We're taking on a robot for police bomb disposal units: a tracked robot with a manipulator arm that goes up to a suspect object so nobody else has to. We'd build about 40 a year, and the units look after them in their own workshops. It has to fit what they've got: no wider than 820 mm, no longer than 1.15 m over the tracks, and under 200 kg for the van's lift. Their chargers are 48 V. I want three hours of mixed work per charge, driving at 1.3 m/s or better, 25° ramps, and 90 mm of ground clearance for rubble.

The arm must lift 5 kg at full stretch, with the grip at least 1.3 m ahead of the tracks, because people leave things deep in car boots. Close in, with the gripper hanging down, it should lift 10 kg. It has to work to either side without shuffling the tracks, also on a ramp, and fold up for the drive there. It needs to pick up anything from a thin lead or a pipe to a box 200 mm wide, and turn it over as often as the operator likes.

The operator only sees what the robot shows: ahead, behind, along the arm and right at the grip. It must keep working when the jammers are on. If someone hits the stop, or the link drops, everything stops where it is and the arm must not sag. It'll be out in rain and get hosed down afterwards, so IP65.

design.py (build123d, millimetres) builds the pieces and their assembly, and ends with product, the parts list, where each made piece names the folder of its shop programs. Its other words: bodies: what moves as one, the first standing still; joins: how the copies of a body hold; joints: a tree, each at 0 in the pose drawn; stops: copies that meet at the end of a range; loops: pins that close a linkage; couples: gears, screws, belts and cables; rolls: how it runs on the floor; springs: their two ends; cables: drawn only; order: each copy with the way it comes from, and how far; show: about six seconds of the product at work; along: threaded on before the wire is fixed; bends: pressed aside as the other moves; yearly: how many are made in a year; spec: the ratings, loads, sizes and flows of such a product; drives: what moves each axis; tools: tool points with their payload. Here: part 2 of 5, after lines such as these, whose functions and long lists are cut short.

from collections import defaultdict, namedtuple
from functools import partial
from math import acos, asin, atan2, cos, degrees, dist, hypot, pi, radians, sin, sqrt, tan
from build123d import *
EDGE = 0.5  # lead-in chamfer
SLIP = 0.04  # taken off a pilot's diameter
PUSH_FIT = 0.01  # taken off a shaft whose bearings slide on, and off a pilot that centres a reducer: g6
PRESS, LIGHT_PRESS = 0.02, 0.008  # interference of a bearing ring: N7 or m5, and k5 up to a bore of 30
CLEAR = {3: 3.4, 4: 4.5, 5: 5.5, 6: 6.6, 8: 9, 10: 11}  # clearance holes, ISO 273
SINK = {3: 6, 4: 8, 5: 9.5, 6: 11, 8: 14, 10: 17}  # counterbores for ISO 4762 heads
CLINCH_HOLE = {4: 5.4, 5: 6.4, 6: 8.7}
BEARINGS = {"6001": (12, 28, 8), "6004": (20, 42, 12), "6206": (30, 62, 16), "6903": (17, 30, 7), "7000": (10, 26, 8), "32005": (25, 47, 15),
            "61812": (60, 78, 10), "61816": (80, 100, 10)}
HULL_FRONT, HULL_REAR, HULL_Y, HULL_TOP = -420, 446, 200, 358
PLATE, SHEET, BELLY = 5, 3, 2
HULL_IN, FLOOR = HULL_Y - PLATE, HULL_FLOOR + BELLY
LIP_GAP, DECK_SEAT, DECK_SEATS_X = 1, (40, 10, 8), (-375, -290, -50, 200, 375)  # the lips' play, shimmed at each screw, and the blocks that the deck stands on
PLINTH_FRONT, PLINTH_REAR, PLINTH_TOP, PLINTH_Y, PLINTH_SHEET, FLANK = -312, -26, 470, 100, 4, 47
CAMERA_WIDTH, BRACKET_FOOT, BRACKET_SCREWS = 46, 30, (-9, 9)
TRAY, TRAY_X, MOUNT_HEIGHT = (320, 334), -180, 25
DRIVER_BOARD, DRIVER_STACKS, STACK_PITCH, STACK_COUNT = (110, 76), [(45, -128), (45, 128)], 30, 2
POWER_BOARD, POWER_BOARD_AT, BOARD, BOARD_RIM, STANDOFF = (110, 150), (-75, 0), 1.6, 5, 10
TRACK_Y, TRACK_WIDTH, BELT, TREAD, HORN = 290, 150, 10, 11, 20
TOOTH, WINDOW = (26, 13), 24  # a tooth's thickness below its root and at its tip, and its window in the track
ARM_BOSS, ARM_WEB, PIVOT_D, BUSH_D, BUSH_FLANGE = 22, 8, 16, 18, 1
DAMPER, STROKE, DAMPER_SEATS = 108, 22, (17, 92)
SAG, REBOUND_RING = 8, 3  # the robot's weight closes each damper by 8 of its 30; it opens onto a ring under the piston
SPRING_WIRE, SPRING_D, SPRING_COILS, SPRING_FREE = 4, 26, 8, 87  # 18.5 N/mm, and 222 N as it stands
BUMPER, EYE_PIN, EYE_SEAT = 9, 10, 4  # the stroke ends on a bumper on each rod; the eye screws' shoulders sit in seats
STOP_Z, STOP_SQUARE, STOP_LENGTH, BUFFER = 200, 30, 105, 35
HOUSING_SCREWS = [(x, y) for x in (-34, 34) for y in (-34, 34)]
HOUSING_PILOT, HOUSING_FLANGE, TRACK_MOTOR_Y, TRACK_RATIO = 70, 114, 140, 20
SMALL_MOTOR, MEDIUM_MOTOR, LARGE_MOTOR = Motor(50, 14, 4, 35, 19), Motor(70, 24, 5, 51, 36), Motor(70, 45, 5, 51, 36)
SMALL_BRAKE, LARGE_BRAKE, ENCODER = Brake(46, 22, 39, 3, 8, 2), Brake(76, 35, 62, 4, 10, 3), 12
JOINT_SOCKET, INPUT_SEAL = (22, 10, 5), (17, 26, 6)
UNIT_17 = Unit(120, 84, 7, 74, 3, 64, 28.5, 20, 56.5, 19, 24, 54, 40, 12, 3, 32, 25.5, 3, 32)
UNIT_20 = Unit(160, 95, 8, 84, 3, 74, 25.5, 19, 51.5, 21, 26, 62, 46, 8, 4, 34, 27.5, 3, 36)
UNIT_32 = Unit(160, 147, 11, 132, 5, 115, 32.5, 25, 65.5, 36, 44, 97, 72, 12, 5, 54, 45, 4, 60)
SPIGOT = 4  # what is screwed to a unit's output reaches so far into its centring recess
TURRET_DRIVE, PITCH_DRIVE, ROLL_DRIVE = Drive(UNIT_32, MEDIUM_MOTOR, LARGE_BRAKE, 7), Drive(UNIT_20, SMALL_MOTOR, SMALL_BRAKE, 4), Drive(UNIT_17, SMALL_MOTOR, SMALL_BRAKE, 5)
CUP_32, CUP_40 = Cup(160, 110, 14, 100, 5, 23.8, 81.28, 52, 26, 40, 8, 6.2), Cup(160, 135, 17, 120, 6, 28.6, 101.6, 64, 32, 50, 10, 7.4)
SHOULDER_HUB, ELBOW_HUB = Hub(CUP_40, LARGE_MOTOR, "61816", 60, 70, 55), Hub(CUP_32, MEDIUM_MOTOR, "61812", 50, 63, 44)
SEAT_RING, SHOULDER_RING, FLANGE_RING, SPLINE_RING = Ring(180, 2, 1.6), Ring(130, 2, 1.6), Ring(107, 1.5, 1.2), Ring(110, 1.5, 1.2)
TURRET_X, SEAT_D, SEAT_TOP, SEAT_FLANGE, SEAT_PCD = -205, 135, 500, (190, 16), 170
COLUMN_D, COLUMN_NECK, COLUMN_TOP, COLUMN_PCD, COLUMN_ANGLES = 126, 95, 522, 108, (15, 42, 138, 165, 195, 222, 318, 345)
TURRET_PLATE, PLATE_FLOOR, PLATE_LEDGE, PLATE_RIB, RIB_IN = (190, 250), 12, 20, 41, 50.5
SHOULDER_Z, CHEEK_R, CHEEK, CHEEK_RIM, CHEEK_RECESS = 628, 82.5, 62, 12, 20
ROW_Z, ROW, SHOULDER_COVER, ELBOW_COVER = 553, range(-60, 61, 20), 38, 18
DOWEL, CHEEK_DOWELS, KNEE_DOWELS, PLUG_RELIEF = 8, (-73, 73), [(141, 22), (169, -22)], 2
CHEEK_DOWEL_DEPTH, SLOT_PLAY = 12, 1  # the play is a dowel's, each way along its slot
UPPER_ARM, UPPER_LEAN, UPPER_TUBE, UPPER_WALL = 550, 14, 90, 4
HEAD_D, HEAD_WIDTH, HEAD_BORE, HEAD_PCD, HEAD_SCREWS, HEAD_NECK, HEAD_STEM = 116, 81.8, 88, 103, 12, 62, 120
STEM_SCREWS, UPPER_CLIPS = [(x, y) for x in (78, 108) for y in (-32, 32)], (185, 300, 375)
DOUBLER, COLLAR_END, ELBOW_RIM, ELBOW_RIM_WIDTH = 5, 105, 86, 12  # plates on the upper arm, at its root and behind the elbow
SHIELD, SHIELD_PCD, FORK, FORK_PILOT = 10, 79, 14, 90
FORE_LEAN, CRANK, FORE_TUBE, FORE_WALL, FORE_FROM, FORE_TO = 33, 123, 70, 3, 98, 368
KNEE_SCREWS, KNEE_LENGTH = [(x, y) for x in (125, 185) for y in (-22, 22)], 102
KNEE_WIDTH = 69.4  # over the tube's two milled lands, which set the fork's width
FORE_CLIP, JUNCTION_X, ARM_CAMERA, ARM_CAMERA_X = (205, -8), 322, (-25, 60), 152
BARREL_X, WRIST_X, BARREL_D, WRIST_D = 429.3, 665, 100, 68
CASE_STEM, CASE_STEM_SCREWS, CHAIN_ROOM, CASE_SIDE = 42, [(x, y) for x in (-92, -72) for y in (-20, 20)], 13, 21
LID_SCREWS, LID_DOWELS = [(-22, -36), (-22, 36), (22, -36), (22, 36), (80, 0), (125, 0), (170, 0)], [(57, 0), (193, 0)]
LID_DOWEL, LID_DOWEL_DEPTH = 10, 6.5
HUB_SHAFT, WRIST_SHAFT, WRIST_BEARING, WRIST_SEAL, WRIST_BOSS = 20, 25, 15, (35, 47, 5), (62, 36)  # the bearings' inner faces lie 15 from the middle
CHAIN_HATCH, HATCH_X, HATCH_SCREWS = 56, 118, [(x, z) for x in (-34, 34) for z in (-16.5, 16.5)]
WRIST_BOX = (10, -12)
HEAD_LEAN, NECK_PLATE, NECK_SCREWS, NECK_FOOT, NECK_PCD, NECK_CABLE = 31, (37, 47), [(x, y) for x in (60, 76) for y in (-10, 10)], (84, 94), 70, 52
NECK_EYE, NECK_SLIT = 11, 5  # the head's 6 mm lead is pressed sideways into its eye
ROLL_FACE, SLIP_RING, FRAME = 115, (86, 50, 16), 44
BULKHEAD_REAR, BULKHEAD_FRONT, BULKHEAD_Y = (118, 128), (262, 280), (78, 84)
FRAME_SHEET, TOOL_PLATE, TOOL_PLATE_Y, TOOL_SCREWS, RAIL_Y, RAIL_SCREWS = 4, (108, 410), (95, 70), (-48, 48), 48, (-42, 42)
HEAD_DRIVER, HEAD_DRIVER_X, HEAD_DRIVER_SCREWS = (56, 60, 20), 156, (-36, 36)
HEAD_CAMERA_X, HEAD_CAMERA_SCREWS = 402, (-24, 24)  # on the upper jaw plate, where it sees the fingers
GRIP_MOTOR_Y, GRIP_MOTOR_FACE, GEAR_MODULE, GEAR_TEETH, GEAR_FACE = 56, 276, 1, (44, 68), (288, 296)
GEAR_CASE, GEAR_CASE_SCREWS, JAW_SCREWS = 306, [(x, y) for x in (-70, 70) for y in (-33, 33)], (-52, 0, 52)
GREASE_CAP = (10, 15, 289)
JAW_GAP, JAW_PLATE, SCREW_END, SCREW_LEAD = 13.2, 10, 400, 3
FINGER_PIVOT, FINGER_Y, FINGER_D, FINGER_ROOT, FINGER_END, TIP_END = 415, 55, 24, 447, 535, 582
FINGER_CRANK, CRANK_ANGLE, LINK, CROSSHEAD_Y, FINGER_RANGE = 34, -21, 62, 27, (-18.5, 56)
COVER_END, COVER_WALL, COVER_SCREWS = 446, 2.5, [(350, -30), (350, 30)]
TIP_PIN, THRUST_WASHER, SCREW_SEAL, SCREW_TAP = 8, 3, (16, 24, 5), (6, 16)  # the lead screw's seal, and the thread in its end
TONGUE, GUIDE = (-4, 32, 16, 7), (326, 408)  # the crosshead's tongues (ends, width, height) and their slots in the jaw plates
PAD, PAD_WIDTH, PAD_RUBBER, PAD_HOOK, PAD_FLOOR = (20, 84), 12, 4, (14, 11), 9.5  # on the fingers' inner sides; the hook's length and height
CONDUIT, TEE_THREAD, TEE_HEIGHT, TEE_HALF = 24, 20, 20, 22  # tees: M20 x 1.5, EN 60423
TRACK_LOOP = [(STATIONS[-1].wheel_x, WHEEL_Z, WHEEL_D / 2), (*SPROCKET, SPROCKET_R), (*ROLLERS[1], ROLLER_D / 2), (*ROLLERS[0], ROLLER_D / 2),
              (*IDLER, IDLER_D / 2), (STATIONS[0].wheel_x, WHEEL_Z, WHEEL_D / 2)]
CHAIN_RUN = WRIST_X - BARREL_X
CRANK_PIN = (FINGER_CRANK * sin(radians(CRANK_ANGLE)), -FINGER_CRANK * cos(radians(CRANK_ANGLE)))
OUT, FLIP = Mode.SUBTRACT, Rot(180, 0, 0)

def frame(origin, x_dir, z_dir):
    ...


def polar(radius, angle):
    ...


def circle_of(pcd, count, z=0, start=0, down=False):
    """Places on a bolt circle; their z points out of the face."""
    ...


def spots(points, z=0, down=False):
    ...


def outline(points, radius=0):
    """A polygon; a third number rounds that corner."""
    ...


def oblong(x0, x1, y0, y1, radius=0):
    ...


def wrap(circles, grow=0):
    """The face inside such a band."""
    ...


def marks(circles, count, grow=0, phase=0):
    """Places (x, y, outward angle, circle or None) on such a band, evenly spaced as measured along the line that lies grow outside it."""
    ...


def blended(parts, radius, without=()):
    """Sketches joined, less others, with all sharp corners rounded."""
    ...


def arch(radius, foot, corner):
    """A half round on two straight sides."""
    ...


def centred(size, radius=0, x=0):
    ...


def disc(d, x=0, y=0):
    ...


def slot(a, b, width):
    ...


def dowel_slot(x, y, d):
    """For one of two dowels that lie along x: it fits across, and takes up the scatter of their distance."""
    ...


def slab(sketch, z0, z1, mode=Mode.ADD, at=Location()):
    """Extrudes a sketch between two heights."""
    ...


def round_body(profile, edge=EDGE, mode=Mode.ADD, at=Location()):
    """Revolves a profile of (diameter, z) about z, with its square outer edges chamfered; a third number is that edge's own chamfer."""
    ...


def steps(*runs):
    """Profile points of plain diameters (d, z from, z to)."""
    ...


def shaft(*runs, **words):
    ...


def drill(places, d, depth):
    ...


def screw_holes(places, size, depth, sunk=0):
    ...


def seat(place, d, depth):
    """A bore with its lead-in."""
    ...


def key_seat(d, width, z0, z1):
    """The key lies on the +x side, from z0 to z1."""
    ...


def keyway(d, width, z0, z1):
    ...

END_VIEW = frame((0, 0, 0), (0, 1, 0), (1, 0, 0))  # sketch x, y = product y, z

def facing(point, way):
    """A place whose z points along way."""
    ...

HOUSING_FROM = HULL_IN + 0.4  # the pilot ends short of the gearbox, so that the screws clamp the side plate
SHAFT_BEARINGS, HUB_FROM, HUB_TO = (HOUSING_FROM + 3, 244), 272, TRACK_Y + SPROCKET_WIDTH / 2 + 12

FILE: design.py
def make_bearing_housing():
    od, end, rim = BEARINGS["6206"][1], SHAFT_BEARINGS[1] + 16, HULL_Y + FLANGE_RING.room
    with BuildPart() as housing:
        round_body([*steps((HOUSING_PILOT, HOUSING_FROM, HULL_Y), (FLANGE_RING.bore, HULL_Y, rim), (HOUSING_FLANGE, rim, HULL_Y + 10), (76, HULL_Y + 10, end + 10)),
                    *steps((52, end + 10, end + 3), (47, end + 3, end), (od - PRESS, end, HOUSING_FROM))])
        screw_holes(spots(HOUSING_SCREWS, HULL_Y + 10), 8, 10)
    return housing.part


# ---------------------------------------------------------------- drives on hollow strain wave units
# z = 0 is the underside of the unit's flange; the motor hangs below.
def drive_levels(drive):
    """Input end, rotor hub's flange face, stator's seat, housing's floor and its back."""
    u, m = drive.unit, drive.motor
    end = u.out + 1 - u.length
    face = end - 5.5 - u.end_screw
    stator = face - m.winding - 1 - m.stack
    floor = stator - m.winding - 4
    return end, face, stator, floor, floor - (11 if drive.brake is LARGE_BRAKE else 8)  # the brake's screws end inside the floor


def brake_holes(brake, z):
    return circle_of(brake.pcd, 3, z, 90, down=True)


def barrel_of(drive):
    return drive.unit.pcd - SINK[drive.unit.screw] + 0.4


def drive_housing(drive):
    u, m, (_, face, stator, floor, back) = drive.unit, drive.motor, drive_levels(drive)
    barrel, step = barrel_of(drive), -u.depth - 1
    shoulder = step - 6 if drive is TURRET_DRIVE else face
    with BuildPart() as housing:
        round_body([*steps((u.od, 0, -drive.flange), (barrel, -drive.flange, shoulder), (m.od + 8, shoulder, back)),
                    *steps((drive.brake.bore + 8, back, floor), (m.od - 3, floor, stator), (m.od, stator, step), (u.body, step, 0))])
        screw_holes(circle_of(u.pcd, 12, 0), u.screw, drive.flange)
        drill(brake_holes(drive.brake, back), drive.brake.screw, floor - back)
        drill([facing((m.od / 2 + 4, 0, floor + 4), (1, 0, 0))], 7, 8)  # motor leads
        if drive is not TURRET_DRIVE:
            drill(can_holes(drive), 3, 16)
    return housing.part


def can_holes(drive):
    return [Rot(0, 0, a) * facing((barrel_of(drive) / 2, 0, drive_levels(drive)[0] - 2.5), (1, 0, 0)) for a in (45, 225)]


def brake_key(brake, back):
    return back - 13, back - 3


def rotor_hub(drive):
    u, m, b, (end, face, stator, floor, back) = drive.unit, drive.motor, drive.brake, drive_levels(drive)
    with BuildPart() as hub:
        round_body([(0, end), *steps((u.end, end, end + 3), (u.end + 5, end + 3, face), (m.bore - SLIP, face, stator), (b.bore + 4, stator, back + 1),
                                     (b.bore - 0.02, back + 1, back - b.length - ENCODER + 2)), (0, back - b.length - ENCODER + 2)])
        screw_holes(circle_of(u.end_pcd, 6, face, down=True), u.end_screw, end - face, u.end_screw + 0.5)
        key_seat(b.bore, b.key, *brake_key(b, back))
    return hub.part


def drive_can(drive):
    inside, top, back = barrel_of(drive) + 0.1, drive_levels(drive)[0] + 4, drive_levels(drive)[4]
    end = back - drive.brake.length - ENCODER - 3
    with BuildPart() as can:
        round_body([(inside + 3, top), (inside + 3, end - 3, 2), (0, end - 3), (0, end), (inside, end), (inside, top)])
        screw_holes([p * Pos(0, 0, 2) for p in can_holes(drive)], 3, 4)
        drill([facing((inside / 2 + 2, 0, back - 8), (1, 0, 0))], 6.5, 6)  # the cable is potted in; the potting is not drawn
    return can.part


make_turret_drive_housing, make_pitch_drive_housing, make_roll_drive_housing = (partial(drive_housing, d) for d in (TURRET_DRIVE, PITCH_DRIVE, ROLL_DRIVE))
make_turret_rotor_hub, make_pitch_rotor_hub, make_roll_rotor_hub = (partial(rotor_hub, d) for d in (TURRET_DRIVE, PITCH_DRIVE, ROLL_DRIVE))
make_pitch_can, make_roll_can = partial(drive_can, PITCH_DRIVE), partial(drive_can, ROLL_DRIVE)

# ---------------------------------------------------------------- turret
SEAT_UNDER = PLINTH_TOP - PLINTH_SHEET - SEAT_FLANGE[1]
TURRET_FACE = SEAT_UNDER - UNIT_32.flange + UNIT_32.out
COLUMN_SCREWS = [polar(COLUMN_PCD / 2, a) for a in COLUMN_ANGLES]


def make_turret_seat():  # under the plinth
    top = PLINTH_TOP - PLINTH_SHEET
    with BuildPart() as piece:
        round_body([*steps((SEAT_FLANGE[0], SEAT_UNDER, top - SEAT_RING.room), (SEAT_RING.bore, top - SEAT_RING.room, top), (SEAT_D, top, SEAT_TOP)),
                    *steps((115, SEAT_TOP, SEAT_TOP - 13), (105, SEAT_TOP - 13, TURRET_FACE + 1), (UNIT_32.body, TURRET_FACE + 1, SEAT_UNDER))])
        drill(circle_of(SEAT_PCD, 12, top, 15), 6, 12.5)
        drill(circle_of(UNIT_32.pcd, 12, SEAT_UNDER, down=True), 5, 15)
    return piece.part


def make_turret_column():
    floor = TURRET_FACE + 10
    with BuildPart() as column:
        round_body([*steps((UNIT_32.pilot - PUSH_FIT, TURRET_FACE - SPIGOT, TURRET_FACE), (COLUMN_NECK, TURRET_FACE, SEAT_TOP + 2), (COLUMN_D, SEAT_TOP + 2, COLUMN_TOP), (92 - SLIP, COLUMN_TOP, COLUMN_TOP + 3)),
                    *steps((84, COLUMN_TOP + 3, floor), (UNIT_32.shaft + 2, floor, TURRET_FACE - SPIGOT))])
        screw_holes(circle_of(UNIT_32.face_pcd, 12, floor), 5, 10)
        drill(spots(COLUMN_SCREWS, COLUMN_TOP), 6, COLUMN_TOP - SEAT_TOP - 2)
    return column.part


def make_turret_plate():
    x, y, out = TURRET_PLATE[0] / 2, TURRET_PLATE[1] / 2, SHOULDER_HUB.journal
    with BuildPart() as plate:
        slab(oblong(-x, x, -y, y, 4), 0, PLATE_LEDGE)
        slab(oblong(-x, x, -RIB_IN, RIB_IN), PLATE_FLOOR, PLATE_LEDGE, OUT)
        for s in (-1, 1):
            slab(oblong(-x, x, s * RIB_IN, s * out), PLATE_LEDGE, PLATE_RIB)
            for row, d in ((ROW, 6), (CHEEK_DOWELS, DOWEL)):
                drill([facing((k, s * out, ROW_Z - COLUMN_TOP), (0, s, 0)) for k in row], d, out - RIB_IN)
        seat(FLIP, 92, 3.5)
        screw_holes(spots(COLUMN_SCREWS, PLATE_FLOOR), 6, PLATE_FLOOR, 6.5)
    return plate.part


SPLINE_SEAT = SHOULDER_HUB.face + CUP_40.reach - SHOULDER_HUB.journal  # from the cheek's inner face
ROW_SEAT = CHEEK - CHEEK_RECESS - 6.5
cheek_slot = partial(dowel_slot, CHEEK_DOWELS[1], ROW_Z - SHOULDER_Z, DOWEL)


def make_cheek():
    """The seats of bearing and circular spline are bored in one chucking. One dowel places it; the other, in a slot, keeps it from turning."""
    foot, (_, od, width) = COLUMN_TOP + PLATE_LEDGE - SHOULDER_Z, BEARINGS["61816"]
    with BuildPart() as cheek:
        slab(arch(CHEEK_R, foot, 2), 0, CHEEK)
        slab(arch(CHEEK_R - CHEEK_RIM, foot + 4, 6), CHEEK - CHEEK_RECESS, CHEEK, OUT)
        seat(Pos(0, 0, CHEEK - CHEEK_RECESS), CUP_40.od, CHEEK - CHEEK_RECESS - SPLINE_SEAT)
        drill([Pos(0, 0, SPLINE_SEAT)], 106, SPLINE_SEAT - width - 1.5)
        drill([Pos(0, 0, CHEEK)], od - 5, CHEEK)
        seat(FLIP, od - PRESS, width)
        drill(circle_of(CUP_40.pcd, 12, SPLINE_SEAT, 15), 6, 20)
        screw_holes(spots([(k, ROW_Z - SHOULDER_Z) for k in ROW], CHEEK - CHEEK_RECESS), 6, CHEEK, 6.5)
        drill(spots([(CHEEK_DOWELS[0], ROW_Z - SHOULDER_Z)], down=True), DOWEL, CHEEK_DOWEL_DEPTH)
        slab(cheek_slot(), 0, CHEEK_DOWEL_DEPTH, OUT)
    return cheek.part


def make_shoulder_cover():
    with BuildPart() as cover:
        round_body([(106, 0), *steps((SHOULDER_RING.bore, 0, SHOULDER_RING.room), (CUP_40.od - 0.1, SHOULDER_RING.room, 6)), (104, 6), (104, 24, 2), (70, 24),
                    (70, SHOULDER_COVER, 2), (0, SHOULDER_COVER), (0, SHOULDER_COVER - 5), (62, SHOULDER_COVER - 5), (62, 20), (96, 20), (96, 1), (106, 1)])
        screw_holes(circle_of(CUP_40.pcd, 12, 6, 15), 6, 6)
        drill([Pos(0, 0, SHOULDER_COVER)], TEE_THREAD, 5)
    return cover.part


# ---------------------------------------------------------------- shoulder and elbow
# z runs from the arm's middle plane toward the reducer, on the far side.
HALF = HEAD_WIDTH / 2


def relieve(half, x0, x1):
    for turn in (Location(), FLIP):
        for s in (-1, 1):
            slab(oblong(x0 - 12, x1 + 12, s * (half - PLUG_RELIEF), s * (half + 25), 11), half - PLUG_RELIEF, half, OUT, turn)


def make_joint_head():
    plug = UPPER_TUBE / 2 - UPPER_WALL - 0.1
    with BuildPart() as head:
        slab(blended([disc(HEAD_D), oblong(0, HEAD_STEM, -plug, plug, 3)], 12), -HALF, HALF)
        slab(oblong(58, HEAD_STEM - 7, -23, 23, 11), -HALF, HALF, OUT)
        relieve(plug, HEAD_NECK, HEAD_STEM)
        for face in (Pos(0, 0, HALF), Pos(0, 0, -HALF) * FLIP):
            seat(face, HEAD_BORE, HALF)
            drill([face * p for p in circle_of(HEAD_PCD, HEAD_SCREWS, 0, 15)], 5, 18)
            drill([face * p for p in spots(STEM_SCREWS)], 8, 21)
    return head.part


def hub_levels(hub):
    """Stator's seat, cartridge's open end, shield's back, wave generator's two faces."""
    stator, generator = hub.wall - hub.motor.winding - 1, hub.face + hub.cup.reach
    end = stator - hub.motor.stack - hub.motor.winding - 6
    return stator, end, end - SHIELD, generator, generator + hub.cup.width + hub.cup.hub


def cartridge(hub):
    (stator, end, *_), d, m = hub_levels(hub), BEARINGS[hub.bearing][0], hub.motor
    seal = hub.wall + 7.5 + INPUT_SEAL[2]
    with BuildPart() as piece:
        round_body([*steps((HEAD_BORE - SLIP, end, HALF), (HEAD_D, HALF, hub.journal - 1), (d + 5, hub.journal - 1, hub.journal), (d + PRESS, hub.journal, hub.face), (hub.cup.bore - PUSH_FIT, hub.face, hub.face + 3)),
                    *steps((22, hub.face + 3, seal), (INPUT_SEAL[1], seal, hub.wall + 7), (30 - PRESS, hub.wall + 7, hub.wall), (m.od - 3, hub.wall, stator), (m.od, stator, end))])
        screw_holes(circle_of(HEAD_PCD, HEAD_SCREWS, hub.journal - 1, 15), 5, hub.journal - 1 - HALF, 5.3)
        drill(circle_of(hub.cup.boss_pcd, 8, hub.face), hub.cup.boss_screw, 15 if hub is SHOULDER_HUB else 14)
        drill(circle_of(SHIELD_PCD, 4, end, 45, down=True), 3, 13)
    return piece.part


def end_cap(hub):
    d, room = BEARINGS[hub.bearing][0], hub.journal - 4
    with BuildPart() as cap:
        round_body([*steps((HEAD_BORE - SLIP, HALF - 4, HALF), (HEAD_D, HALF, hub.journal - 1), (d + 5, hub.journal - 1, hub.journal), (d + PRESS, hub.journal, hub.journal + 10)),
                    *steps((d - 10, hub.journal + 10, room), (HEAD_BORE - 5, room, HALF - 4))])
        screw_holes(circle_of(HEAD_PCD, HEAD_SCREWS, hub.journal - 1, 15), 5, hub.journal - 1 - HALF, 5.3)
    return cap.part


SHIELD_SLOT = slot((30, 0), (36.5, 0), 10)  # for the motor leads


def make_motor_shield():
    """z = 0 seats on the cartridge; the brake hangs below."""
    with BuildPart() as shield:
        round_body([*steps((HEAD_BORE - 0.4, -SHIELD, 0), (MEDIUM_MOTOR.od - SLIP, 0, 3)), *steps((28 - LIGHT_PRESS, 3, -5), (21, -5, -SHIELD))])
        screw_holes(circle_of(SHIELD_PCD, 4, -SHIELD, 45, down=True), 3, SHIELD, 3.3)
        drill(brake_holes(LARGE_BRAKE, -SHIELD), 4, SHIELD + 3)
        slab(SHIELD_SLOT, -SHIELD, 3, OUT)
    return shield.part


def motor_shaft(hub):
    (stator, end, back, low, top), b = hub_levels(hub), LARGE_BRAKE
    rotor = stator - hub.motor.stack - hub.motor.winding - 1
    with BuildPart() as piece:
        shaft((b.bore - 0.02, back - b.length - ENCODER + 2, end - 6), (12 + LIGHT_PRESS, end - 6, end + 3), (16, end + 3, rotor), (hub.motor.bore - SLIP, rotor, stator), (40, stator, stator + 3),
              (21, stator + 3, hub.wall), (17 + LIGHT_PRESS, hub.wall, low), (14 - 0.02, low, top - 0.5))
        drill([Pos(0, 0, top - 0.5)], 5, 15)
        key_seat(b.bore, b.key, *brake_key(b, back))
        key_seat(14, 5, low + 4, low + 16)
    return piece.part


make_shoulder_cartridge, make_shoulder_end_cap, make_shoulder_motor_shaft = (partial(f, SHOULDER_HUB) for f in (cartridge, end_cap, motor_shaft))
make_elbow_cartridge, make_elbow_end_cap, make_elbow_motor_shaft = (partial(f, ELBOW_HUB) for f in (cartridge, end_cap, motor_shaft))

# Links are drawn with x along them and z toward the near side.
UPPER_STEM_SCREWS = STEM_SCREWS + [(UPPER_ARM - x, y) for x, y in STEM_SCREWS]
CLIP_OFFSET = 19  # from a clip's screw to the conduit

def box_tube(size, wall, x0, x1):
    slab(oblong(-size / 2, size / 2, -size / 2, size / 2, wall), x0, x1, at=END_VIEW)
    slab(oblong(wall - size / 2, size / 2 - wall, wall - size / 2, size / 2 - wall), x0, x1, OUT, END_VIEW)


def make_upper_arm_tube():
    half = UPPER_TUBE / 2
    with BuildPart() as tube:
        box_tube(UPPER_TUBE, UPPER_WALL, HEAD_NECK, UPPER_ARM - HEAD_NECK)
        screw_holes(spots(UPPER_STEM_SCREWS, half) + spots(UPPER_STEM_SCREWS, -half, True), 8, UPPER_WALL)
        drill(spots([(x, CLIP_OFFSET - 10) for x in UPPER_CLIPS], half), 4, UPPER_WALL)
    return tube.part


UPPER_FLAT = UPPER_TUBE / 2 - UPPER_WALL


def make_collar_plate():
    """Doubles the tube's front and rear walls where they bear on the shoulder's plug."""
    with BuildPart() as plate:
        slab(oblong(HEAD_NECK, COLLAR_END, -UPPER_FLAT, UPPER_FLAT, 3), 0, DOUBLER)
    return plate.part


def make_elbow_rim():
    end, inside = HEAD_NECK + ELBOW_RIM, UPPER_FLAT - ELBOW_RIM_WIDTH
    with BuildPart() as rim:
        slab(oblong(HEAD_NECK, end, -UPPER_FLAT, UPPER_FLAT, 3), 0, DOUBLER)
        slab(oblong(0, end - ELBOW_RIM_WIDTH, -inside, inside, 6), 0, DOUBLER, OUT)
    return rim.part


def fork_plate(near):
    """z = 0 is the inner face."""
    top, under, pad = -CRANK - FORE_TUBE / 2, -CRANK + FORE_TUBE / 2, KNEE_WIDTH / 2 - ELBOW_HUB.journal
    _, od, width = BEARINGS["61812"]
    with BuildSketch() as crank:
        add(wrap([(0, 0, HEAD_D / 2), (88, top + 10, 10), (130, under - 6, 8)]))
    with BuildPart() as plate:
        slab(blended([crank.sketch, oblong(88, 222, top, under)], 10), 0, FORK)
        slab(outline([(66, -36), (54, -84), (102, -78)], 7), 0, FORK, OUT)
        slab(oblong(112, 198, top + 3, under - 3, 6), pad, 0)
        seat(Pos(0, 0, FORK), FORK_PILOT, 2 if near else FORK)
        drill(circle_of(CUP_32.pcd, 6 if near else 12, FORK), 5, FORK)
        screw_holes(spots([(x, y - CRANK) for x, y in KNEE_SCREWS], FORK), 6, FORK - pad, 6.5)
        drill(spots([(x, y - CRANK) for x, y in KNEE_DOWELS], FORK), DOWEL, FORK - pad)
        if near:
            seat(FLIP, od - PRESS, width)
            drill([Pos(0, 0, FORK)], od - 5, FORK)
            drill(spots([(FORE_CLIP[0], FORE_CLIP[1] - CRANK + CLIP_OFFSET)], FORK), 4, FORK)
        else:
            mirror(about=Plane.XY, mode=Mode.REPLACE)
    return plate.part


make_near_fork_plate, make_far_fork_plate = partial(fork_plate, True), partial(fork_plate, False)
DRUM = ELBOW_HUB.face + CUP_32.reach - ELBOW_HUB.journal - FORK


def make_spline_drum():
    """It reaches through the far fork plate, and holds both the bearing and the circular spline, in seats that are bored in one chucking."""
    _, od, width = BEARINGS["61812"]
    with BuildPart() as drum:
        round_body([*steps((FORK_PILOT - PUSH_FIT, -FORK, 0), (FLANGE_RING.bore, 0, FLANGE_RING.room), (HEAD_D, FLANGE_RING.room, DRUM + 7)), (CUP_32.od, DRUM + 7, 0.3), (CUP_32.od, DRUM),
                    *steps((85, DRUM, -2)), (od - 5, -2), (od - 5, width - FORK, 0), *steps((od - PRESS, width - FORK, -FORK))])
        screw_holes(circle_of(CUP_32.pcd, 12, DRUM), 5, DRUM)
    return drum.part


def make_far_elbow_cover():
    """z = 0 lies on the circular spline."""
    skirt = 7 + SPLINE_RING.room - CUP_32.width
    with BuildPart() as cover:
        round_body([(CUP_32.od + 0.1, 0), (CUP_32.od + 0.1, skirt, 0), (HEAD_D, skirt), (HEAD_D, 30, 2), (0, 30), (0, 26), (86, 26), (86, 0)])
        screw_holes(circle_of(CUP_32.pcd, 12, 30), 5, 30, 18)
    return cover.part


def make_near_elbow_cover():
    with BuildPart() as cover:
        round_body([*steps((FORK_PILOT - SLIP, -1.8, 0), (FLANGE_RING.bore, 0, FLANGE_RING.room), (112, FLANGE_RING.room, 4)), (86, 4), (86, 12),
                    (76, ELBOW_COVER), (0, ELBOW_COVER), (0, ELBOW_COVER - 5), (70, ELBOW_COVER - 5), (78, 8), (78, -1.8)])
        screw_holes(circle_of(CUP_32.pcd, 6, 4), 5, 4)
        drill([Pos(0, 0, ELBOW_COVER)], TEE_THREAD, 5)
    return cover.part


PLUG = FORE_TUBE / 2 - FORE_WALL - 0.1
STEM_PLACES = lambda half: [facing((x, s * half, z), (0, s, 0)) for s in (-1, 1) for x, z in CASE_STEM_SCREWS]
BRACKET_PLACES = lambda half: [facing((ARM_CAMERA_X, -half, z), (0, -1, 0)) for z in BRACKET_SCREWS]
JUNCTION_SCREWS = [(JUNCTION_X - 28, y) for y in (-20, 20)]
KNEE_LAND = oblong(FORE_FROM, FORE_FROM + KNEE_LENGTH, -FORE_TUBE / 2, FORE_TUBE / 2)


def make_forearm_tube():
    half = FORE_TUBE / 2
    with BuildPart() as tube:
        box_tube(FORE_TUBE, FORE_WALL, FORE_FROM, FORE_TO)
        for side in (Location(), FLIP):
            slab(KNEE_LAND, KNEE_WIDTH / 2, half, OUT, side)
        screw_holes(spots(KNEE_SCREWS, half) + spots(KNEE_SCREWS, -half, True), 6, FORE_WALL)
        screw_holes(spots(KNEE_DOWELS, half) + spots(KNEE_DOWELS, -half, True), DOWEL, FORE_WALL)
        screw_holes([Pos(BARREL_X, 0) * p for p in STEM_PLACES(half)], 6, FORE_WALL)
        screw_holes(BRACKET_PLACES(half), 5, FORE_WALL)
        drill(spots(JUNCTION_SCREWS, half), 3, FORE_WALL)
    return tube.part


def make_knee_block():
    with BuildPart() as block:
        slab(oblong(FORE_FROM, FORE_FROM + KNEE_LENGTH, -PLUG, PLUG, 2), -PLUG, PLUG)
        slab(oblong(FORE_FROM + 6, FORE_FROM + KNEE_LENGTH - 6, -14, 14, 9), -PLUG, PLUG, OUT)
        drill(spots(KNEE_SCREWS, PLUG) + spots(KNEE_SCREWS, -PLUG, True), 6, 20)
        drill(spots(KNEE_DOWELS, PLUG), DOWEL, 2 * PLUG)
        relieve(PLUG, FORE_FROM, FORE_FROM + KNEE_LENGTH)
        drill(BRACKET_PLACES(PLUG), 5, PLUG - 14)
    return block.part


# ---------------------------------------------------------------- wrist
# The chain case has its origin on the drive's axis, in the chain's plane.
PITCH_FACE = UNIT_20.out - UNIT_20.flange - PLUG


def case_plan():
    return blended([disc(BARREL_D), slot((0, 0), (CHAIN_RUN, 0), WRIST_D)], 20)


def wrist_seat(face):
    """Bearing and seal go in from outside, against a shoulder."""
    d, top = WRIST_BOSS
    slab(disc(d), CASE_SIDE, top, at=face)
    seat(face * Pos(0, 0, top), BEARINGS["32005"][1] - PRESS, top - WRIST_BEARING)
    drill([face * Pos(0, 0, top)], 41, top - CHAIN_ROOM)


HATCH = facing((HATCH_X, WRIST_D / 2, 0), (0, 1, 0))
HATCH_PLACES = [HATCH * p for p in spots(HATCH_SCREWS)]


def make_chain_case():
    stem = FORE_TO - BARREL_X - CASE_STEM
    with BuildPart() as case:
        slab(blended([case_plan(), oblong(stem, 0, -PLUG, PLUG)], 7), -PLUG, PLUG)
        slab(wrap([(0, 0, BARREL_D / 2 + 1), (2 * CHAIN_RUN, 0, BARREL_D)]), CHAIN_ROOM, PLUG, OUT)
        slab(oblong(70, 2 * CHAIN_RUN, -BARREL_D, BARREL_D), -PLUG, -CASE_SIDE, OUT)
        slab(blended([slot((0, 0), (CHAIN_RUN, 0), WRIST_D - 6), disc(UNIT_20.body - 10)], 8), -CHAIN_ROOM, CHAIN_ROOM, OUT)
        slab(slot(*LID_DOWELS, 20), -CHAIN_ROOM, CHAIN_ROOM)
        slab(centred((CHAIN_HATCH, 2 * CHAIN_ROOM)), -5, 0, OUT, HATCH)  # two 10 mm spanners swing 60 degrees here, with the lid on
        drill([p for p in HATCH_PLACES if p.position.Z < 0], 3, 10)
        relieve(PLUG, stem, stem + CASE_STEM)
        seat(Pos(0, 0, -PLUG) * FLIP, UNIT_20.body, 11)
        drill([Pos(0, 0, CHAIN_ROOM)], UNIT_20.body - 10, 2 * PLUG)
        wrist_seat(Pos(CHAIN_RUN, 0) * FLIP)
        drill(circle_of(UNIT_20.pcd, 12, -PLUG, down=True), 3, 12)
        drill(spots(LID_SCREWS, CHAIN_ROOM), 4, 14)
        drill(spots(LID_DOWELS, CHAIN_ROOM), LID_DOWEL, 10)
        drill(STEM_PLACES(PLUG), 6, 18)
    return case.part


def make_chain_hatch():
    with BuildPart() as hatch:
        slab(centred((CHAIN_HATCH + 24, 2 * CASE_SIDE), 4), 0, SHEET)
        screw_holes(spots(HATCH_SCREWS, SHEET), 3, SHEET)
    return hatch.part


LID_BOSS, LID_RECESS, WRIST_BOX_SCREWS = 36, 12, [(WRIST_BOX[0] + x, WRIST_BOX[1] + 8) for x in (-17, 9)]
lid_slot = partial(dowel_slot, *LID_DOWELS[0], LID_DOWEL)


def make_chain_lid():
    """The dowel beside the wrist bearing places it; the other, in a slot, keeps it from turning."""
    with BuildPart() as lid:
        slab(case_plan(), CHAIN_ROOM, CASE_SIDE)
        slab(disc(BARREL_D), CASE_SIDE, LID_BOSS)
        drill([Pos(0, 0, CHAIN_ROOM) * FLIP], 60, LID_RECESS)
        drill(spots(LID_DOWELS[1:], CHAIN_ROOM, True), LID_DOWEL, LID_DOWEL_DEPTH)
        slab(lid_slot(), CHAIN_ROOM, CHAIN_ROOM + LID_DOWEL_DEPTH, OUT)
        wrist_seat(Pos(CHAIN_RUN, 0))
        screw_holes(spots(LID_SCREWS[:4], LID_BOSS), 4, LID_BOSS, LID_BOSS - CASE_SIDE + 5)
        screw_holes(spots(LID_SCREWS[4:], CASE_SIDE), 4, CASE_SIDE, 5)
        drill(spots(WRIST_BOX_SCREWS, LID_BOSS), 4, LID_BOSS - CHAIN_ROOM - LID_RECESS)
        drill([p for p in HATCH_PLACES if p.position.Z > 0], 3, 10)
    return lid.part


def make_pitch_output_hub():
    with BuildPart() as hub:
        shaft((UNIT_20.pilot - PUSH_FIT, PITCH_FACE - SPIGOT, PITCH_FACE), (UNIT_20.face_pcd + 10, PITCH_FACE, -CHAIN_ROOM), (HUB_SHAFT - 0.02, -CHAIN_ROOM, CHAIN_ROOM - 0.5))
        drill([Pos(0, 0, PITCH_FACE - SPIGOT) * FLIP], UNIT_20.shaft + 2, SPIGOT + 2)
        screw_holes(circle_of(UNIT_20.face_pcd, 8, -CHAIN_ROOM), 4, -CHAIN_ROOM - PITCH_FACE, 4.9)
        drill([Pos(0, 0, CHAIN_ROOM - 0.5)], 5, 15)
        key_seat(HUB_SHAFT, 6, HUB_KEY[0], CHAIN_ROOM)
    return hub.part


HUB_KEY, WRIST_KEYS = (-9, 11), [(-14, 14), NECK_PLATE, (-NECK_PLATE[1], -NECK_PLATE[0])]


def make_wrist_shaft():
    end = NECK_PLATE[1] - 0.3
    with BuildPart() as piece:
        shaft((WRIST_SHAFT - PUSH_FIT, -end, end))
        drill([Pos(0, 0, end), Pos(0, 0, -end) * FLIP], 5, 15)
        for z0, z1 in WRIST_KEYS:
            key_seat(WRIST_SHAFT, 8, z0, z1)
    return piece.part


def make_wrist_spacer():
    """Bears on the bearing's inner ring; the seal's lip runs on it."""
    z = WRIST_BEARING + BEARINGS["32005"][2]
    with BuildPart() as spacer:
        round_body(steps((WRIST_SHAFT + 0.1, NECK_PLATE[0], z), (32, z, z + 0.7), (WRIST_SEAL[0], z + 0.7, NECK_PLATE[0])), 0.3)
    return spacer.part


def make_shaft_cap():
    with BuildPart() as cap:
        round_body([(CLEAR[5], 0), (32, 0), (32, 4, 1.5), (CLEAR[5], 4)])
    return cap.part


def make_neck_plate():
    t = NECK_PLATE[1] - NECK_PLATE[0]
    with BuildPart() as plate:
        slab(wrap([(0, 0, 31), (NECK_FOOT[0] - 4, -16, 4), (NECK_FOOT[0] - 4, 16, 4)]), 0, t)
        seat(Pos(0, 0, t), WRIST_SHAFT, t)
        keyway(WRIST_SHAFT, 8, 0, t)
        screw_holes(spots(NECK_SCREWS, t), 5, t)
    return plate.part


NECK_BOLTS, RING_PEG = [polar(NECK_PCD / 2, a) for a in (60, 120, 240, 300)], polar(40, 15)
NECK_GAP = oblong(-NECK_SLIT / 2, NECK_SLIT / 2, -NECK_CABLE - NECK_EYE - NECK_SLIT, -NECK_CABLE)


# Pieces across the head have z along it, x toward the near side and y toward its top.
def make_neck():
    half = NECK_PLATE[0]
    with BuildPart() as neck:
        slab(wrap([(0, 0, SLIP_RING[0] / 2), (0, -NECK_CABLE, NECK_EYE)]), *NECK_FOOT)
        for s in (-1, 1):
            slab(oblong(s * (half - 15), s * half, -19, 19, 2), 53, NECK_FOOT[0])
        drill([facing((s * half, y, x), (s, 0, 0)) for s in (-1, 1) for x, y in NECK_SCREWS], 5, 15)
        screw_holes(spots(NECK_BOLTS, NECK_FOOT[0], True), 5, 10)
        drill(spots([(0, -NECK_CABLE)], NECK_FOOT[1]), NECK_EYE, 10)
        slab(NECK_GAP, *NECK_FOOT, OUT)
    return neck.part


RING_FROM = BULKHEAD_REAR[0] - SLIP_RING[2]


def make_roll_flange():
    with BuildPart() as piece:
        round_body([*steps((SLIP_RING[0], NECK_FOOT[1], RING_FROM), (SLIP_RING[1] - SLIP, RING_FROM, ROLL_FACE), (UNIT_17.pilot - PUSH_FIT, ROLL_FACE, ROLL_FACE + SPIGOT)),
                    *steps((UNIT_17.shaft + 2, ROLL_FACE + SPIGOT, NECK_FOOT[1]))])
        screw_holes(circle_of(UNIT_17.face_pcd, 12, NECK_FOOT[1], down=True), 3, ROLL_FACE - NECK_FOOT[1], ROLL_FACE - NECK_FOOT[1] - 8.5)
        drill(spots(NECK_BOLTS, RING_FROM), 5, RING_FROM - NECK_FOOT[1])
    return piece.part


# ---------------------------------------------------------------- head and gripper
def head_section(half, corner):
    return outline([(-half, -FRAME), (half, -FRAME), (half, FRAME - corner), (half - corner, FRAME), (corner - half, FRAME), (-half, FRAME - corner)], 4)


def frame_holes(z):
    return [facing((x, -FRAME, z), (0, -1, 0)) for x in TOOL_SCREWS], [facing((x, FRAME, z), (0, 1, 0)) for x in RAIL_SCREWS]


def make_rear_bulkhead():
    z0, z1 = BULKHEAD_REAR
    with BuildPart() as plate:
        slab(head_section(BULKHEAD_Y[0], 16), z0, z1)
        seat(Pos(0, 0, z1), UNIT_17.body, z1 - z0)
        drill(circle_of(UNIT_17.pcd, 12, z1), 3, z1 - z0)
        drill(spots([RING_PEG], z1), 3.2, z1 - z0)
        for s in (-1, 1):
            slab(oblong(s * 50, s * 71, -24, 26, 8), z0, z1, OUT)
        drill(sum(frame_holes((z0 + z1) / 2), []), 4, 13)
    return plate.part


def make_front_bulkhead():
    z0, z1 = BULKHEAD_FRONT
    with BuildPart() as plate:
        slab(oblong(-BULKHEAD_Y[1], BULKHEAD_Y[1], -FRAME, FRAME, 6), z0, z1)
        for face in (Pos(0, 0, z1), Pos(0, 0, z0) * FLIP):
            seat(face, 26 - PRESS, 8)
        drill([Pos(0, 0, z1)], 21, z1 - z0)
        drill([Pos(GRIP_MOTOR_Y, 0, z0) * FLIP], 38, GRIP_MOTOR_FACE - z0)
        drill([Pos(GRIP_MOTOR_Y, 0, z1)], 22, z1 - z0)
        screw_holes([Pos(GRIP_MOTOR_Y, 0) * p for p in circle_of(28, 4, z1, 45)], 3, z1 - z0)
        slab(oblong(-76, -26, -22, 22, 8), z0, z1 - 3, OUT)
        drill(spots(GEAR_CASE_SCREWS, z1), 5, z1 - z0)
        drill(sum(frame_holes((z0 + z1) / 2), []), 4, 13)
    return plate.part


FRAME_X = [sum(BULKHEAD_REAR) / 2, sum(BULKHEAD_FRONT) / 2]


def make_tool_plate():
    (x0, x1), (wide, narrow) = TOOL_PLATE, TOOL_PLATE_Y
    with BuildPart() as plate:
        slab(outline([(x0, -wide), (x1 - 60, -wide + 8), (x1, -narrow), (x1, narrow), (x1 - 60, wide - 8), (x0, wide)], 6), 0, FRAME_SHEET)
        for s in (-1, 1):
            slab(oblong(138, 200, s * 42, s * 80, 8), 0, FRAME_SHEET, OUT)
        screw_holes(spots([(x, y) for x in FRAME_X for y in TOOL_SCREWS], FRAME_SHEET), 4, FRAME_SHEET)
    return plate.part


def make_top_rail():
    with BuildPart() as rail:
        slab(oblong(BULKHEAD_REAR[0] - 2, BULKHEAD_FRONT[1], -RAIL_Y - 2, RAIL_Y + 2, 4), 0, FRAME_SHEET)
        screw_holes(spots([(x, y) for x in FRAME_X for y in RAIL_SCREWS], FRAME_SHEET), 4, FRAME_SHEET)
        drill(spots([(HEAD_DRIVER_X, y) for y in HEAD_DRIVER_SCREWS], FRAME_SHEET), 4, FRAME_SHEET)
        slab(oblong(190, 250, -34, 34, 8), 0, FRAME_SHEET, OUT)
    return rail.part


def spur_gear(teeth):
    """Involute teeth, 20 degrees, with 0.1 of backlash between two gears."""
    r, m = teeth * GEAR_MODULE / 2, GEAR_MODULE
    base, involute = r * cos(radians(20)), lambda a: tan(a) - a
    half = lambda q: degrees((pi * m / 2 - 0.05) / 2 / r + involute(radians(20)) - involute(acos(base / q)))
    radii = (r - 1.25 * m, r, r + m)
    with BuildSketch() as sketch:
        with BuildLine():
            for k in range(teeth):
                rise, fall, after = ([polar(q, 360 * n / teeth + s * half(q)) for q in radii] for n, s in ((k, -1), (k, 1), (k + 1, -1)))
                ThreePointArc(*rise)
                Line(rise[2], fall[2])
                ThreePointArc(*fall[::-1])
                Line(fall[0], after[0])
        make_face()
    return sketch.sketch


GEAR_HUB = BULKHEAD_FRONT[1] + 0.5
GEAR_SET_SCREW = facing((0, 10, GEAR_HUB + 4), (0, 1, 0))


def hubbed_gear(teeth, hub, z):
    slab(disc(hub), z, GEAR_FACE[0])
    slab(spur_gear(teeth), *GEAR_FACE)
    fillet(edges().filter_by(GeomType.CIRCLE).filter_by(lambda e: e.radius == hub / 2).sort_by(Axis.Z)[-1], 0.6)


def make_motor_gear():
    with BuildPart() as gear:
        hubbed_gear(GEAR_TEETH[0], 20, GEAR_HUB)
        drill([Pos(0, 0, GEAR_FACE[1])], 8, 20)
        keyway(8, 2, GEAR_HUB, GEAR_FACE[1])
        drill([GEAR_SET_SCREW], 4, 10)
    return gear.part


def make_screw_gear():
    with BuildPart() as gear:
        hubbed_gear(GEAR_TEETH[1], 22, GEAR_HUB + 0.5)
        slab(disc(15), BULKHEAD_FRONT[1], GEAR_HUB + 0.5)
        drill([Pos(0, 0, GEAR_FACE[1])], 10, 20)
        keyway(10, 3, BULKHEAD_FRONT[1], GEAR_FACE[1])
    return gear.part


def make_thrust_washer():
    """Takes the lead screw's pull into its rear bearing. Its M6 clamps both inner rings, their spacer and the gear with 8 kN, and none of that passes through the balls."""
    with BuildPart() as washer:
        round_body(steps((CLEAR[SCREW_TAP[0]], THRUST_WASHER, 0), (15, 0, THRUST_WASHER)), 0.3)
    return washer.part


JAW_ROOTS = [(x, s * (JAW_GAP + JAW_PLATE / 2)) for s in (-1, 1) for x in JAW_SCREWS]
GREASE_HOLE = facing((BULKHEAD_Y[1], 0, GREASE_CAP[2]), (1, 0, 0))


def make_gear_case():
    """Packed with grease; a lip seal runs on the lead screw's collar."""
    z0, floor = BULKHEAD_FRONT[1], GEAR_FACE[1] + 2
    with BuildPart() as case:
        slab(oblong(-BULKHEAD_Y[1], BULKHEAD_Y[1], 1 - FRAME, FRAME - 1, 6), z0, GEAR_CASE)
        slab(blended([disc(76), slot((-GRIP_MOTOR_Y, 0), (GRIP_MOTOR_Y, 0), 50)], 8), z0, floor, OUT)
        seat(Pos(0, 0, GEAR_CASE), SCREW_SEAL[1], SCREW_SEAL[2] + EDGE)
        drill([Pos(0, 0, GEAR_CASE)], SCREW_SEAL[0] + 2, GEAR_CASE - floor)
        drill([GREASE_HOLE], GREASE_CAP[0], 5)
        screw_holes(spots(GEAR_CASE_SCREWS, GEAR_CASE), 5, GEAR_CASE - z0, 9)
        screw_holes(spots(JAW_ROOTS, floor, True), 4, GEAR_CASE - floor, 4)
    return case.part


# Flat pieces of the gripper have x along the head, y toward the near side and z toward its top.
def make_jaw_plate():
    half = FINGER_Y + 11
    with BuildPart() as plate:
        slab(outline([(GEAR_CASE, -half), (FINGER_PIVOT + 14, -half, 12), (FINGER_PIVOT + 14, half, 12), (GEAR_CASE, half)]), 0, JAW_PLATE)
        for s in (-1, 1):
            slab(oblong(GEAR_CASE + 22, FINGER_PIVOT - 18, s * 38, s * 57, 8), 0, JAW_PLATE, OUT)
        slab(oblong(*GUIDE, -TONGUE[2] / 2 - 0.1, TONGUE[2] / 2 + 0.1, 6.5), 0, JAW_PLATE, OUT)
        drill(spots([(FINGER_PIVOT, s * FINGER_Y) for s in (-1, 1)], JAW_PLATE), 10, JAW_PLATE)
        drill(spots(COVER_SCREWS + [(HEAD_CAMERA_X, y) for y in HEAD_CAMERA_SCREWS], JAW_PLATE), 4, JAW_PLATE)
        drill([facing((GEAR_CASE, y, JAW_PLATE / 2), (-1, 0, 0)) for y in JAW_SCREWS], 4, 14)
    return plate.part


JAW, LINK_FROM = JAW_GAP - 0.2, 5


def make_crosshead():
    """Its tongues run in the jaw plates, so that one finger's load does not bend the lead screw."""
    rear, front, width, height = TONGUE
    with BuildPart() as piece:
        slab(blended([oblong(-12, 9, -CROSSHEAD_Y - 9, CROSSHEAD_Y + 9), oblong(0, front, -14, 14)], 6.5), -JAW, JAW)
        for s in (-1, 1):
            slab(oblong(-12, front, s * 16, s * 40), s * (LINK_FROM - 0.2) if s > 0 else -JAW, JAW if s > 0 else 0.2 - LINK_FROM, OUT)
        slab(oblong(rear, front, -width / 2, width / 2, 6.5), -JAW - height, JAW + height)
        drill(spots([(0, s * CROSSHEAD_Y) for s in (-1, 1)], JAW), 8, 2 * JAW)
        drill([facing((-12, 0, 0), (-1, 0, 0))], 22, 22)
        drill([facing((-12, 0, 0), (-1, 0, 0))], 16, front + 12)
        drill([facing((-12, y, 0), (-1, 0, 0)) for y in (-16.5, 16.5)], 4, 16)
    return piece.part


def make_finger_link():
    with BuildPart() as link:
        slab(slot((0, 0), (LINK, 0), 17), LINK_FROM, JAW)
        drill(spots([(0, 0), (LINK, 0)], JAW), 8.1, JAW)
    return link.part


def make_finger_lever():
    root = FINGER_ROOT - FINGER_PIVOT
    bar = outline([(-14, -14, 13), (root, -14, 2), (root, 14, 2), (-14, 14, 13)])
    with BuildPart() as lever:
        slab(bar, -JAW, JAW)
        slab(blended([bar, wrap([(0, 0, 12), (*CRANK_PIN, 8.5)])], 5), -JAW, LINK_FROM - 0.2)
        drill([Pos(0, 0, JAW)], 10.1, 2 * JAW)
        drill(spots([CRANK_PIN], JAW), 8, 2 * JAW)
        drill([facing((root, 0, 0), (1, 0, 0))], 18, 24)
    return lever.part


PAD_SEAT = frame((-PAD_FLOOR, 0, 0), (0, 0, 1), (0, -1, 0))  # x along the finger, y toward the other one


def make_finger():
    """z = 0 seats on the lever."""
    length = FINGER_END - FINGER_ROOT
    with BuildPart() as finger:
        shaft((18.07, -22, 0), (FINGER_D, 0, length))
        seat(Pos(0, 0, length), 16, 18)
        drill([Pos(0, 0, length)], 13, 60)
        drill([facing((0, FINGER_D / 2, length - TIP_PIN), (0, 1, 0))], 3, FINGER_D)
        slab(oblong(*PAD, 0, FINGER_D), -FINGER_D, FINGER_D, OUT, PAD_SEAT)
    return finger.part


def make_finger_pad():
    """Its hook bears square on a wide box, and reaches round a pipe, where the fingers stand in a V."""
    (root, end), (length, height) = (PAD[0] + 0.2, PAD[1] - 0.2), PAD_HOOK
    foot = end - length - (height - PAD_RUBBER)
    with BuildPart() as pad:
        slab(outline([(root, 0), (end, 0), (end, height, 5), (end - length, height, 5), (foot, PAD_RUBBER, 5), (root, PAD_RUBBER, 2)]), -PAD_WIDTH / 2, PAD_WIDTH / 2)
    return pad.part


def make_probe_tip():
    length = TIP_END - FINGER_END
    with BuildPart() as tip:
        round_body([(0, -16), (16.08, -16), (16.08, 0), (FINGER_D + 2, 0), (FINGER_D + 2, 14), (14, 28), (11, length), (0, length)])
        drill([facing((0, FINGER_D / 2, -TIP_PIN), (0, 1, 0))], 3, FINGER_D)
    return tip.part


def make_gripper_cover():
    rows = [(GEAR_CASE, BULKHEAD_Y[1], FRAME - 1), (FINGER_PIVOT, FINGER_Y + 22, 35), (COVER_END, FINGER_Y + 18, 22)]  # x, half width, half height
    top = JAW_GAP + JAW_PLATE

    def shell(wall, mode):
        sections = [END_VIEW * Pos(0, 0, x - wall * (x == COVER_END)) * oblong(wall - y, y - wall, wall - z, z - wall, 6 - wall) for x, y, z in rows]
        loft(sections, ruled=True, mode=mode)

    with BuildPart() as cover:
        shell(0, Mode.ADD)
        shell(COVER_WALL, OUT)
        for face in (Location(), FLIP):
            for x, y in COVER_SCREWS:
                slab(disc(15, x, y), top, 38.5, at=face)
            screw_holes([face * p for p in spots(COVER_SCREWS, FRAME)], 4, FRAME - top, FRAME - top - 4)
            slab(oblong(FINGER_PIVOT - 24, COVER_END, 22, 90), -JAW_GAP - 1, JAW_GAP + 1, OUT, face)  # the fingers swing here
        for size in (oblong(-27, 27, -19, 19, 4), oblong(-8, 8, -32, 32, 4), oblong(-42, 0, -3, 3, 2)):
            slab(Pos(HEAD_CAMERA_X, 0) * size, top, FRAME, OUT)  # for the camera and its lead
    return cover.part


# ---------------------------------------------------------------- bought parts
def socket(z, across, depth):
    with BuildSketch() as key:
        RegularPolygon(across / 2, 6, major_radius=False)
    slab(key.sketch, z - depth, z, OUT)


def hexagon(across, z0, z1, at=Location()):
    with BuildSketch() as flats:
        RegularPolygon(across / 2, 6, major_radius=False)
    slab(flats.sketch, z0, z1, at=at)


def make_screw(standard, d, length):
    tip = [(0, -length), (d, -length, min(0.12 * d, 0.6)), (d, 0)]
    with BuildPart() as screw:
        if standard == "ISO4762":
            head = {3: 5.5, 4: 7, 5: 8.5, 6: 10, 8: 13, 10: 16}[d]
            round_body([*tip, (head, 0, 0), (head, d, 0.1 * d), (0, d)])
            socket(d, {3: 2.5, 4: 3, 5: 4, 6: 5, 8: 6, 10: 8}[d], 0.55 * d)
        elif standard == "ISO7380":
            head = {3: 5.7, 4: 7.6, 5: 9.5, 6: 10.5, 8: 14}[d]
            round_body([*tip, (head, 0, 0), (head, 0.08 * d), (0.9 * head, 0.25 * d), (0.72 * head, 0.43 * d), (0.5 * head, 0.55 * d), (0, 0.55 * d)])
            socket(0.55 * d, {3: 2, 4: 2.5, 5: 3, 6: 4, 8: 5}[d], 0.35 * d)
        elif standard == "ISO4026":
            round_body([*tip, (0, 0)], 0)
            socket(0, d / 2, 0.55 * d)
        else:
            round_body([*tip, (0, 0)], 0)
            hexagon({8: 13, 10: 15}[d], 0, 0.66 * d if standard == "ISO4017" else d)
            if standard == "DIN6921":
                shaft((2.2 * d, 0, 2))
    return screw.part


def make_shoulder_screw():
    shoulder = 2 * ARM_WEB + EYE_SEAT
    with BuildPart() as screw:
        shaft((8, -shoulder - 13, -shoulder), (EYE_PIN - 0.03, -shoulder, 0), (16, 0, 7), edge=0.3)
        socket(7, 5, 4)
    return screw.part


def make_nut(d, across, height):
    with BuildPart() as nut:
        hexagon(across, 0, height)
        drill([Pos(0, 0, height)], d, height)
    return nut.part


def make_ring(*profile):
    with BuildPart() as ring:
        round_body(profile, 0)
    return ring.part


def make_washer(bore, od, height):
    return make_ring(*steps((bore, height, 0), (od, 0, height)))


def make_lip_shim():
    """Its slot opens toward x."""
    with BuildPart() as shim:
        slab(oblong(-15, 10, -10, 10, 2), 0, LIP_GAP)
        slab(slot((0, 0), (15, 0), 7), 0, LIP_GAP, OUT)
    return shim.part


def make_clinch_nut(d):
    od, height = {4: (7.9, 2), 5: (8.7, 2), 6: (11, 4)}[d]
    return make_ring((d, -0.9), *steps((CLINCH_HOLE[d], -0.9, 0), (od, 0, height)), (d, height))


def make_blind_nut(d):
    od, height = BLIND_NUTS[d]
    return make_ring((d, -0.9), *steps((CLINCH_HOLE[d] + PRESS, -0.9, 0), (od, 0, height)), (0, height), (0, height - 1.5), (d, height - 1.5))


BLIND_NUTS = {4: (7.95, 11.2), 5: (8.75, 11.2), 6: (11.1, 14.3)}


def make_bearing_ring(size, outer):
    bore, od, width = BEARINGS[size]
    split = bore + 0.32 * (od - bore)
    return make_ring((split + 0.6, 0), (od, 0, 0.3), (od, width, 0.3), (split + 0.6, width)) if outer else make_washer(bore, split, width)


def make_pin(d, length):
    with BuildPart() as pin:
        shaft((d + 0.01, 0, length), edge=0.1 * d)  # m6
    return pin.part


def make_key(width, length):
    """Its underside is on x = 0."""
    with BuildPart() as key:
        slab(oblong(0, min(width, 7), -width / 2, width / 2), 0, length)
    return key.part


def make_shaft_seal(bore, od, width):
    """As sold: the lip is tight on its shaft, and the coat in its bore."""
    return make_ring((bore - 0.6, 0), (bore + 2.5, 0), (bore + 3, width - 2), (od - 4, width - 2), (od - 4, 0), (od + 0.3, 0), (od + 0.3, width), (bore - 0.6, width))


def make_o_ring(ring):
    with BuildPart() as torus:
        Torus((ring.bore + ring.cord) / 2, ring.cord / 2)
    return torus.part


def make_standoff(male):
    with BuildPart() as standoff:
        hexagon(5.5, 0, STACK_PITCH - BOARD)
        shaft((3, -male, 0), edge=0.3)
        drill([Pos(0, 0, STACK_PITCH - BOARD)], 3, 8)
    return standoff.part

TRACK_PITCHES = 44  # each a twelfth of the sprocket's pitch circle
TRACK_WINDOWS, TRACK_LUGS = marks(TRACK_LOOP, TRACK_PITCHES, BELT / 2), marks(TRACK_LOOP, TRACK_PITCHES, BELT / 2, 0.5)


def make_track():
    """Tread bars outside, two rows of guide horns inside, and windows for the sprocket's teeth, which bear on steel bars moulded in between them."""
    half = TRACK_WIDTH / 2
    at = lambda m: Pos(m[0], m[1]) * Rot(0, 0, m[2])
    bar = outline([(BELT - 4, -17), (BELT + TREAD, -9), (BELT + TREAD, 9), (BELT - 4, 17)])
    horn = outline([(2, -10), (-HORN, -4), (-HORN, 4), (2, 10)])
    row = lambda sketch, places: Sketch([face for m in places for face in (at(m) * sketch).faces()])
    with BuildPart() as track:
        slab(wrap(TRACK_LOOP, BELT), -half, half)
        slab(wrap(TRACK_LOOP), -half, half, OUT)
        slab(row(bar, TRACK_LUGS), -half, half)
        slab(row(oblong(-4, BELT + 3, -WINDOW / 2, WINDOW / 2), TRACK_WINDOWS), -11.5, 11.5, OUT)
        for z in (-24, 13):
            slab(row(horn, TRACK_LUGS), z, z + 11)
    return track.part


# Dampers hang from their upper eye at the origin, down -y; z is across the track.
ALONG_DAMPER, DAMPER_TUBE = frame((0, 0, 0), (1, 0, 0), (0, -1, 0)), DAMPER_SEATS[1] - BUMPER - STROKE
DAMPER_GLAND = DAMPER_TUBE - 4
PISTON = DAMPER_GLAND - REBOUND_RING - SAG


def damper_eye(y):
    slab(disc(20, 0, y), -7.5, 7.5)
    drill([Pos(0, y, 8)], EYE_PIN + 0.05, 16)


def make_damper_tube():
    """The piston still has 5 to go when the bumper meets the tube."""
    with BuildPart() as tube:
        round_body([(0, 7), *steps((12, 7, 13), (32, 13, DAMPER_SEATS[0]), (19, DAMPER_SEATS[0], DAMPER_TUBE)), *steps((8.1, DAMPER_TUBE, DAMPER_GLAND), (14.1, DAMPER_GLAND, 15)), (0, 15)], at=ALONG_DAMPER)
        damper_eye(0)
    return tube.part


def make_damper_rod():
    with BuildPart() as rod:
        shaft((14, PISTON - 4, PISTON), (8, PISTON, DAMPER_SEATS[1]), (32, DAMPER_SEATS[1], 95), (12, 95, DAMPER - 7), at=ALONG_DAMPER, edge=0.3)
        damper_eye(-DAMPER)
    return rod.part


def make_damper_bumper():
    with BuildPart() as bumper:
        round_body(steps((8, DAMPER_SEATS[1], DAMPER_SEATS[1] - BUMPER), (17, DAMPER_SEATS[1] - BUMPER, DAMPER_SEATS[1])), 1, at=ALONG_DAMPER)
    return bumper.part


def make_rebound_ring():
    with BuildPart() as ring:
        round_body(steps((8.4, DAMPER_GLAND, PISTON + SAG), (14.1, PISTON + SAG, DAMPER_GLAND)), at=ALONG_DAMPER)
    return ring.part


def make_damper_adjuster():
    """The bright knob on the spring's collar sets the damping."""
    with BuildPart() as knob:
        shaft((3, 0, 1), (8, 1, 5))
        socket(5, 2.5, 2)
    return knob.part


def make_damper_spring():
    wire, coils, radius = SPRING_WIRE, SPRING_COILS, SPRING_D / 2
    with BuildPart() as spring:
        path = Edge.make_helix((DAMPER_SEATS[1] - DAMPER_SEATS[0] - wire) / coils, DAMPER_SEATS[1] - DAMPER_SEATS[0] - wire, radius, center=(0, 0, wire / 2))
        with BuildSketch(Plane(path @ 0, z_dir=path % 0)):
            Circle(wire / 2)
        sweep(path=path, is_frenet=True)
    return spring.part


def make_bump_stop():
    return make_ring((0, -12), (6, -12), (6, 0), (25, 0), (25, BUFFER - 10), (15, BUFFER), (0, BUFFER))


def make_rubber_mount():
    with BuildPart() as mount:
        shaft((20, 0, MOUNT_HEIGHT))
        drill([Pos(0, 0, MOUNT_HEIGHT), FLIP], 6, 8)
    return mount.part


# The track gearbox and its motor; z is the output's axis, from the robot's middle plane
GEARBOX_FROM, GEARBOX_NECK = 95, -95
TRACK_MOTOR = frame((GEARBOX_NECK, 0, TRACK_MOTOR_Y), (0, 0, 1), (1, 0, 0))
TRACK_MOTOR_SCREWS = circle_of(90, 4, 0, 45)


def make_track_gearbox():
    with BuildPart() as case:
        slab(oblong(-45, 45, -45, 45, 6), GEARBOX_FROM, HULL_IN)
        slab(oblong(-40, 40, -40, 40, 4), 0, -GEARBOX_NECK - 45, at=TRACK_MOTOR)
        round_body(steps((52, HULL_IN + 3, HULL_IN), (62 - SLIP, HULL_IN, HULL_IN + 3)))
        drill([Pos(0, 0, HULL_IN)], 40.4, HULL_IN - GEARBOX_FROM - 4)
        drill([Pos(0, 0, HULL_IN - 19.8)], 50.4, 10.4)
        drill([TRACK_MOTOR * FLIP], 70, 3.5)
        drill([TRACK_MOTOR * FLIP], 36.4, -GEARBOX_NECK - 20.5)
        drill([TRACK_MOTOR * FLIP * Pos(0, 0, -25.8)], 46.4, 10.4)
        drill([TRACK_MOTOR * p * FLIP for p in TRACK_MOTOR_SCREWS], 6, 14)
        drill(spots(HOUSING_SCREWS, HULL_IN), 8, 18)
    return case.part


def keyed_sleeve(od, bore, key, z0, z1, depth):
    with BuildPart() as sleeve:
        shaft((od, z0, z1 - 30), (od + 10, z1 - 30, z1 - 20), (od, z1 - 20, z1))
        drill([Pos(0, 0, z1)], bore, depth)
        keyway(bore, key, z1 - depth, z1)
    return sleeve.part


make_track_gearbox_output = partial(keyed_sleeve, 40, 25, 8, GEARBOX_FROM + 4.5, HULL_IN, 75)
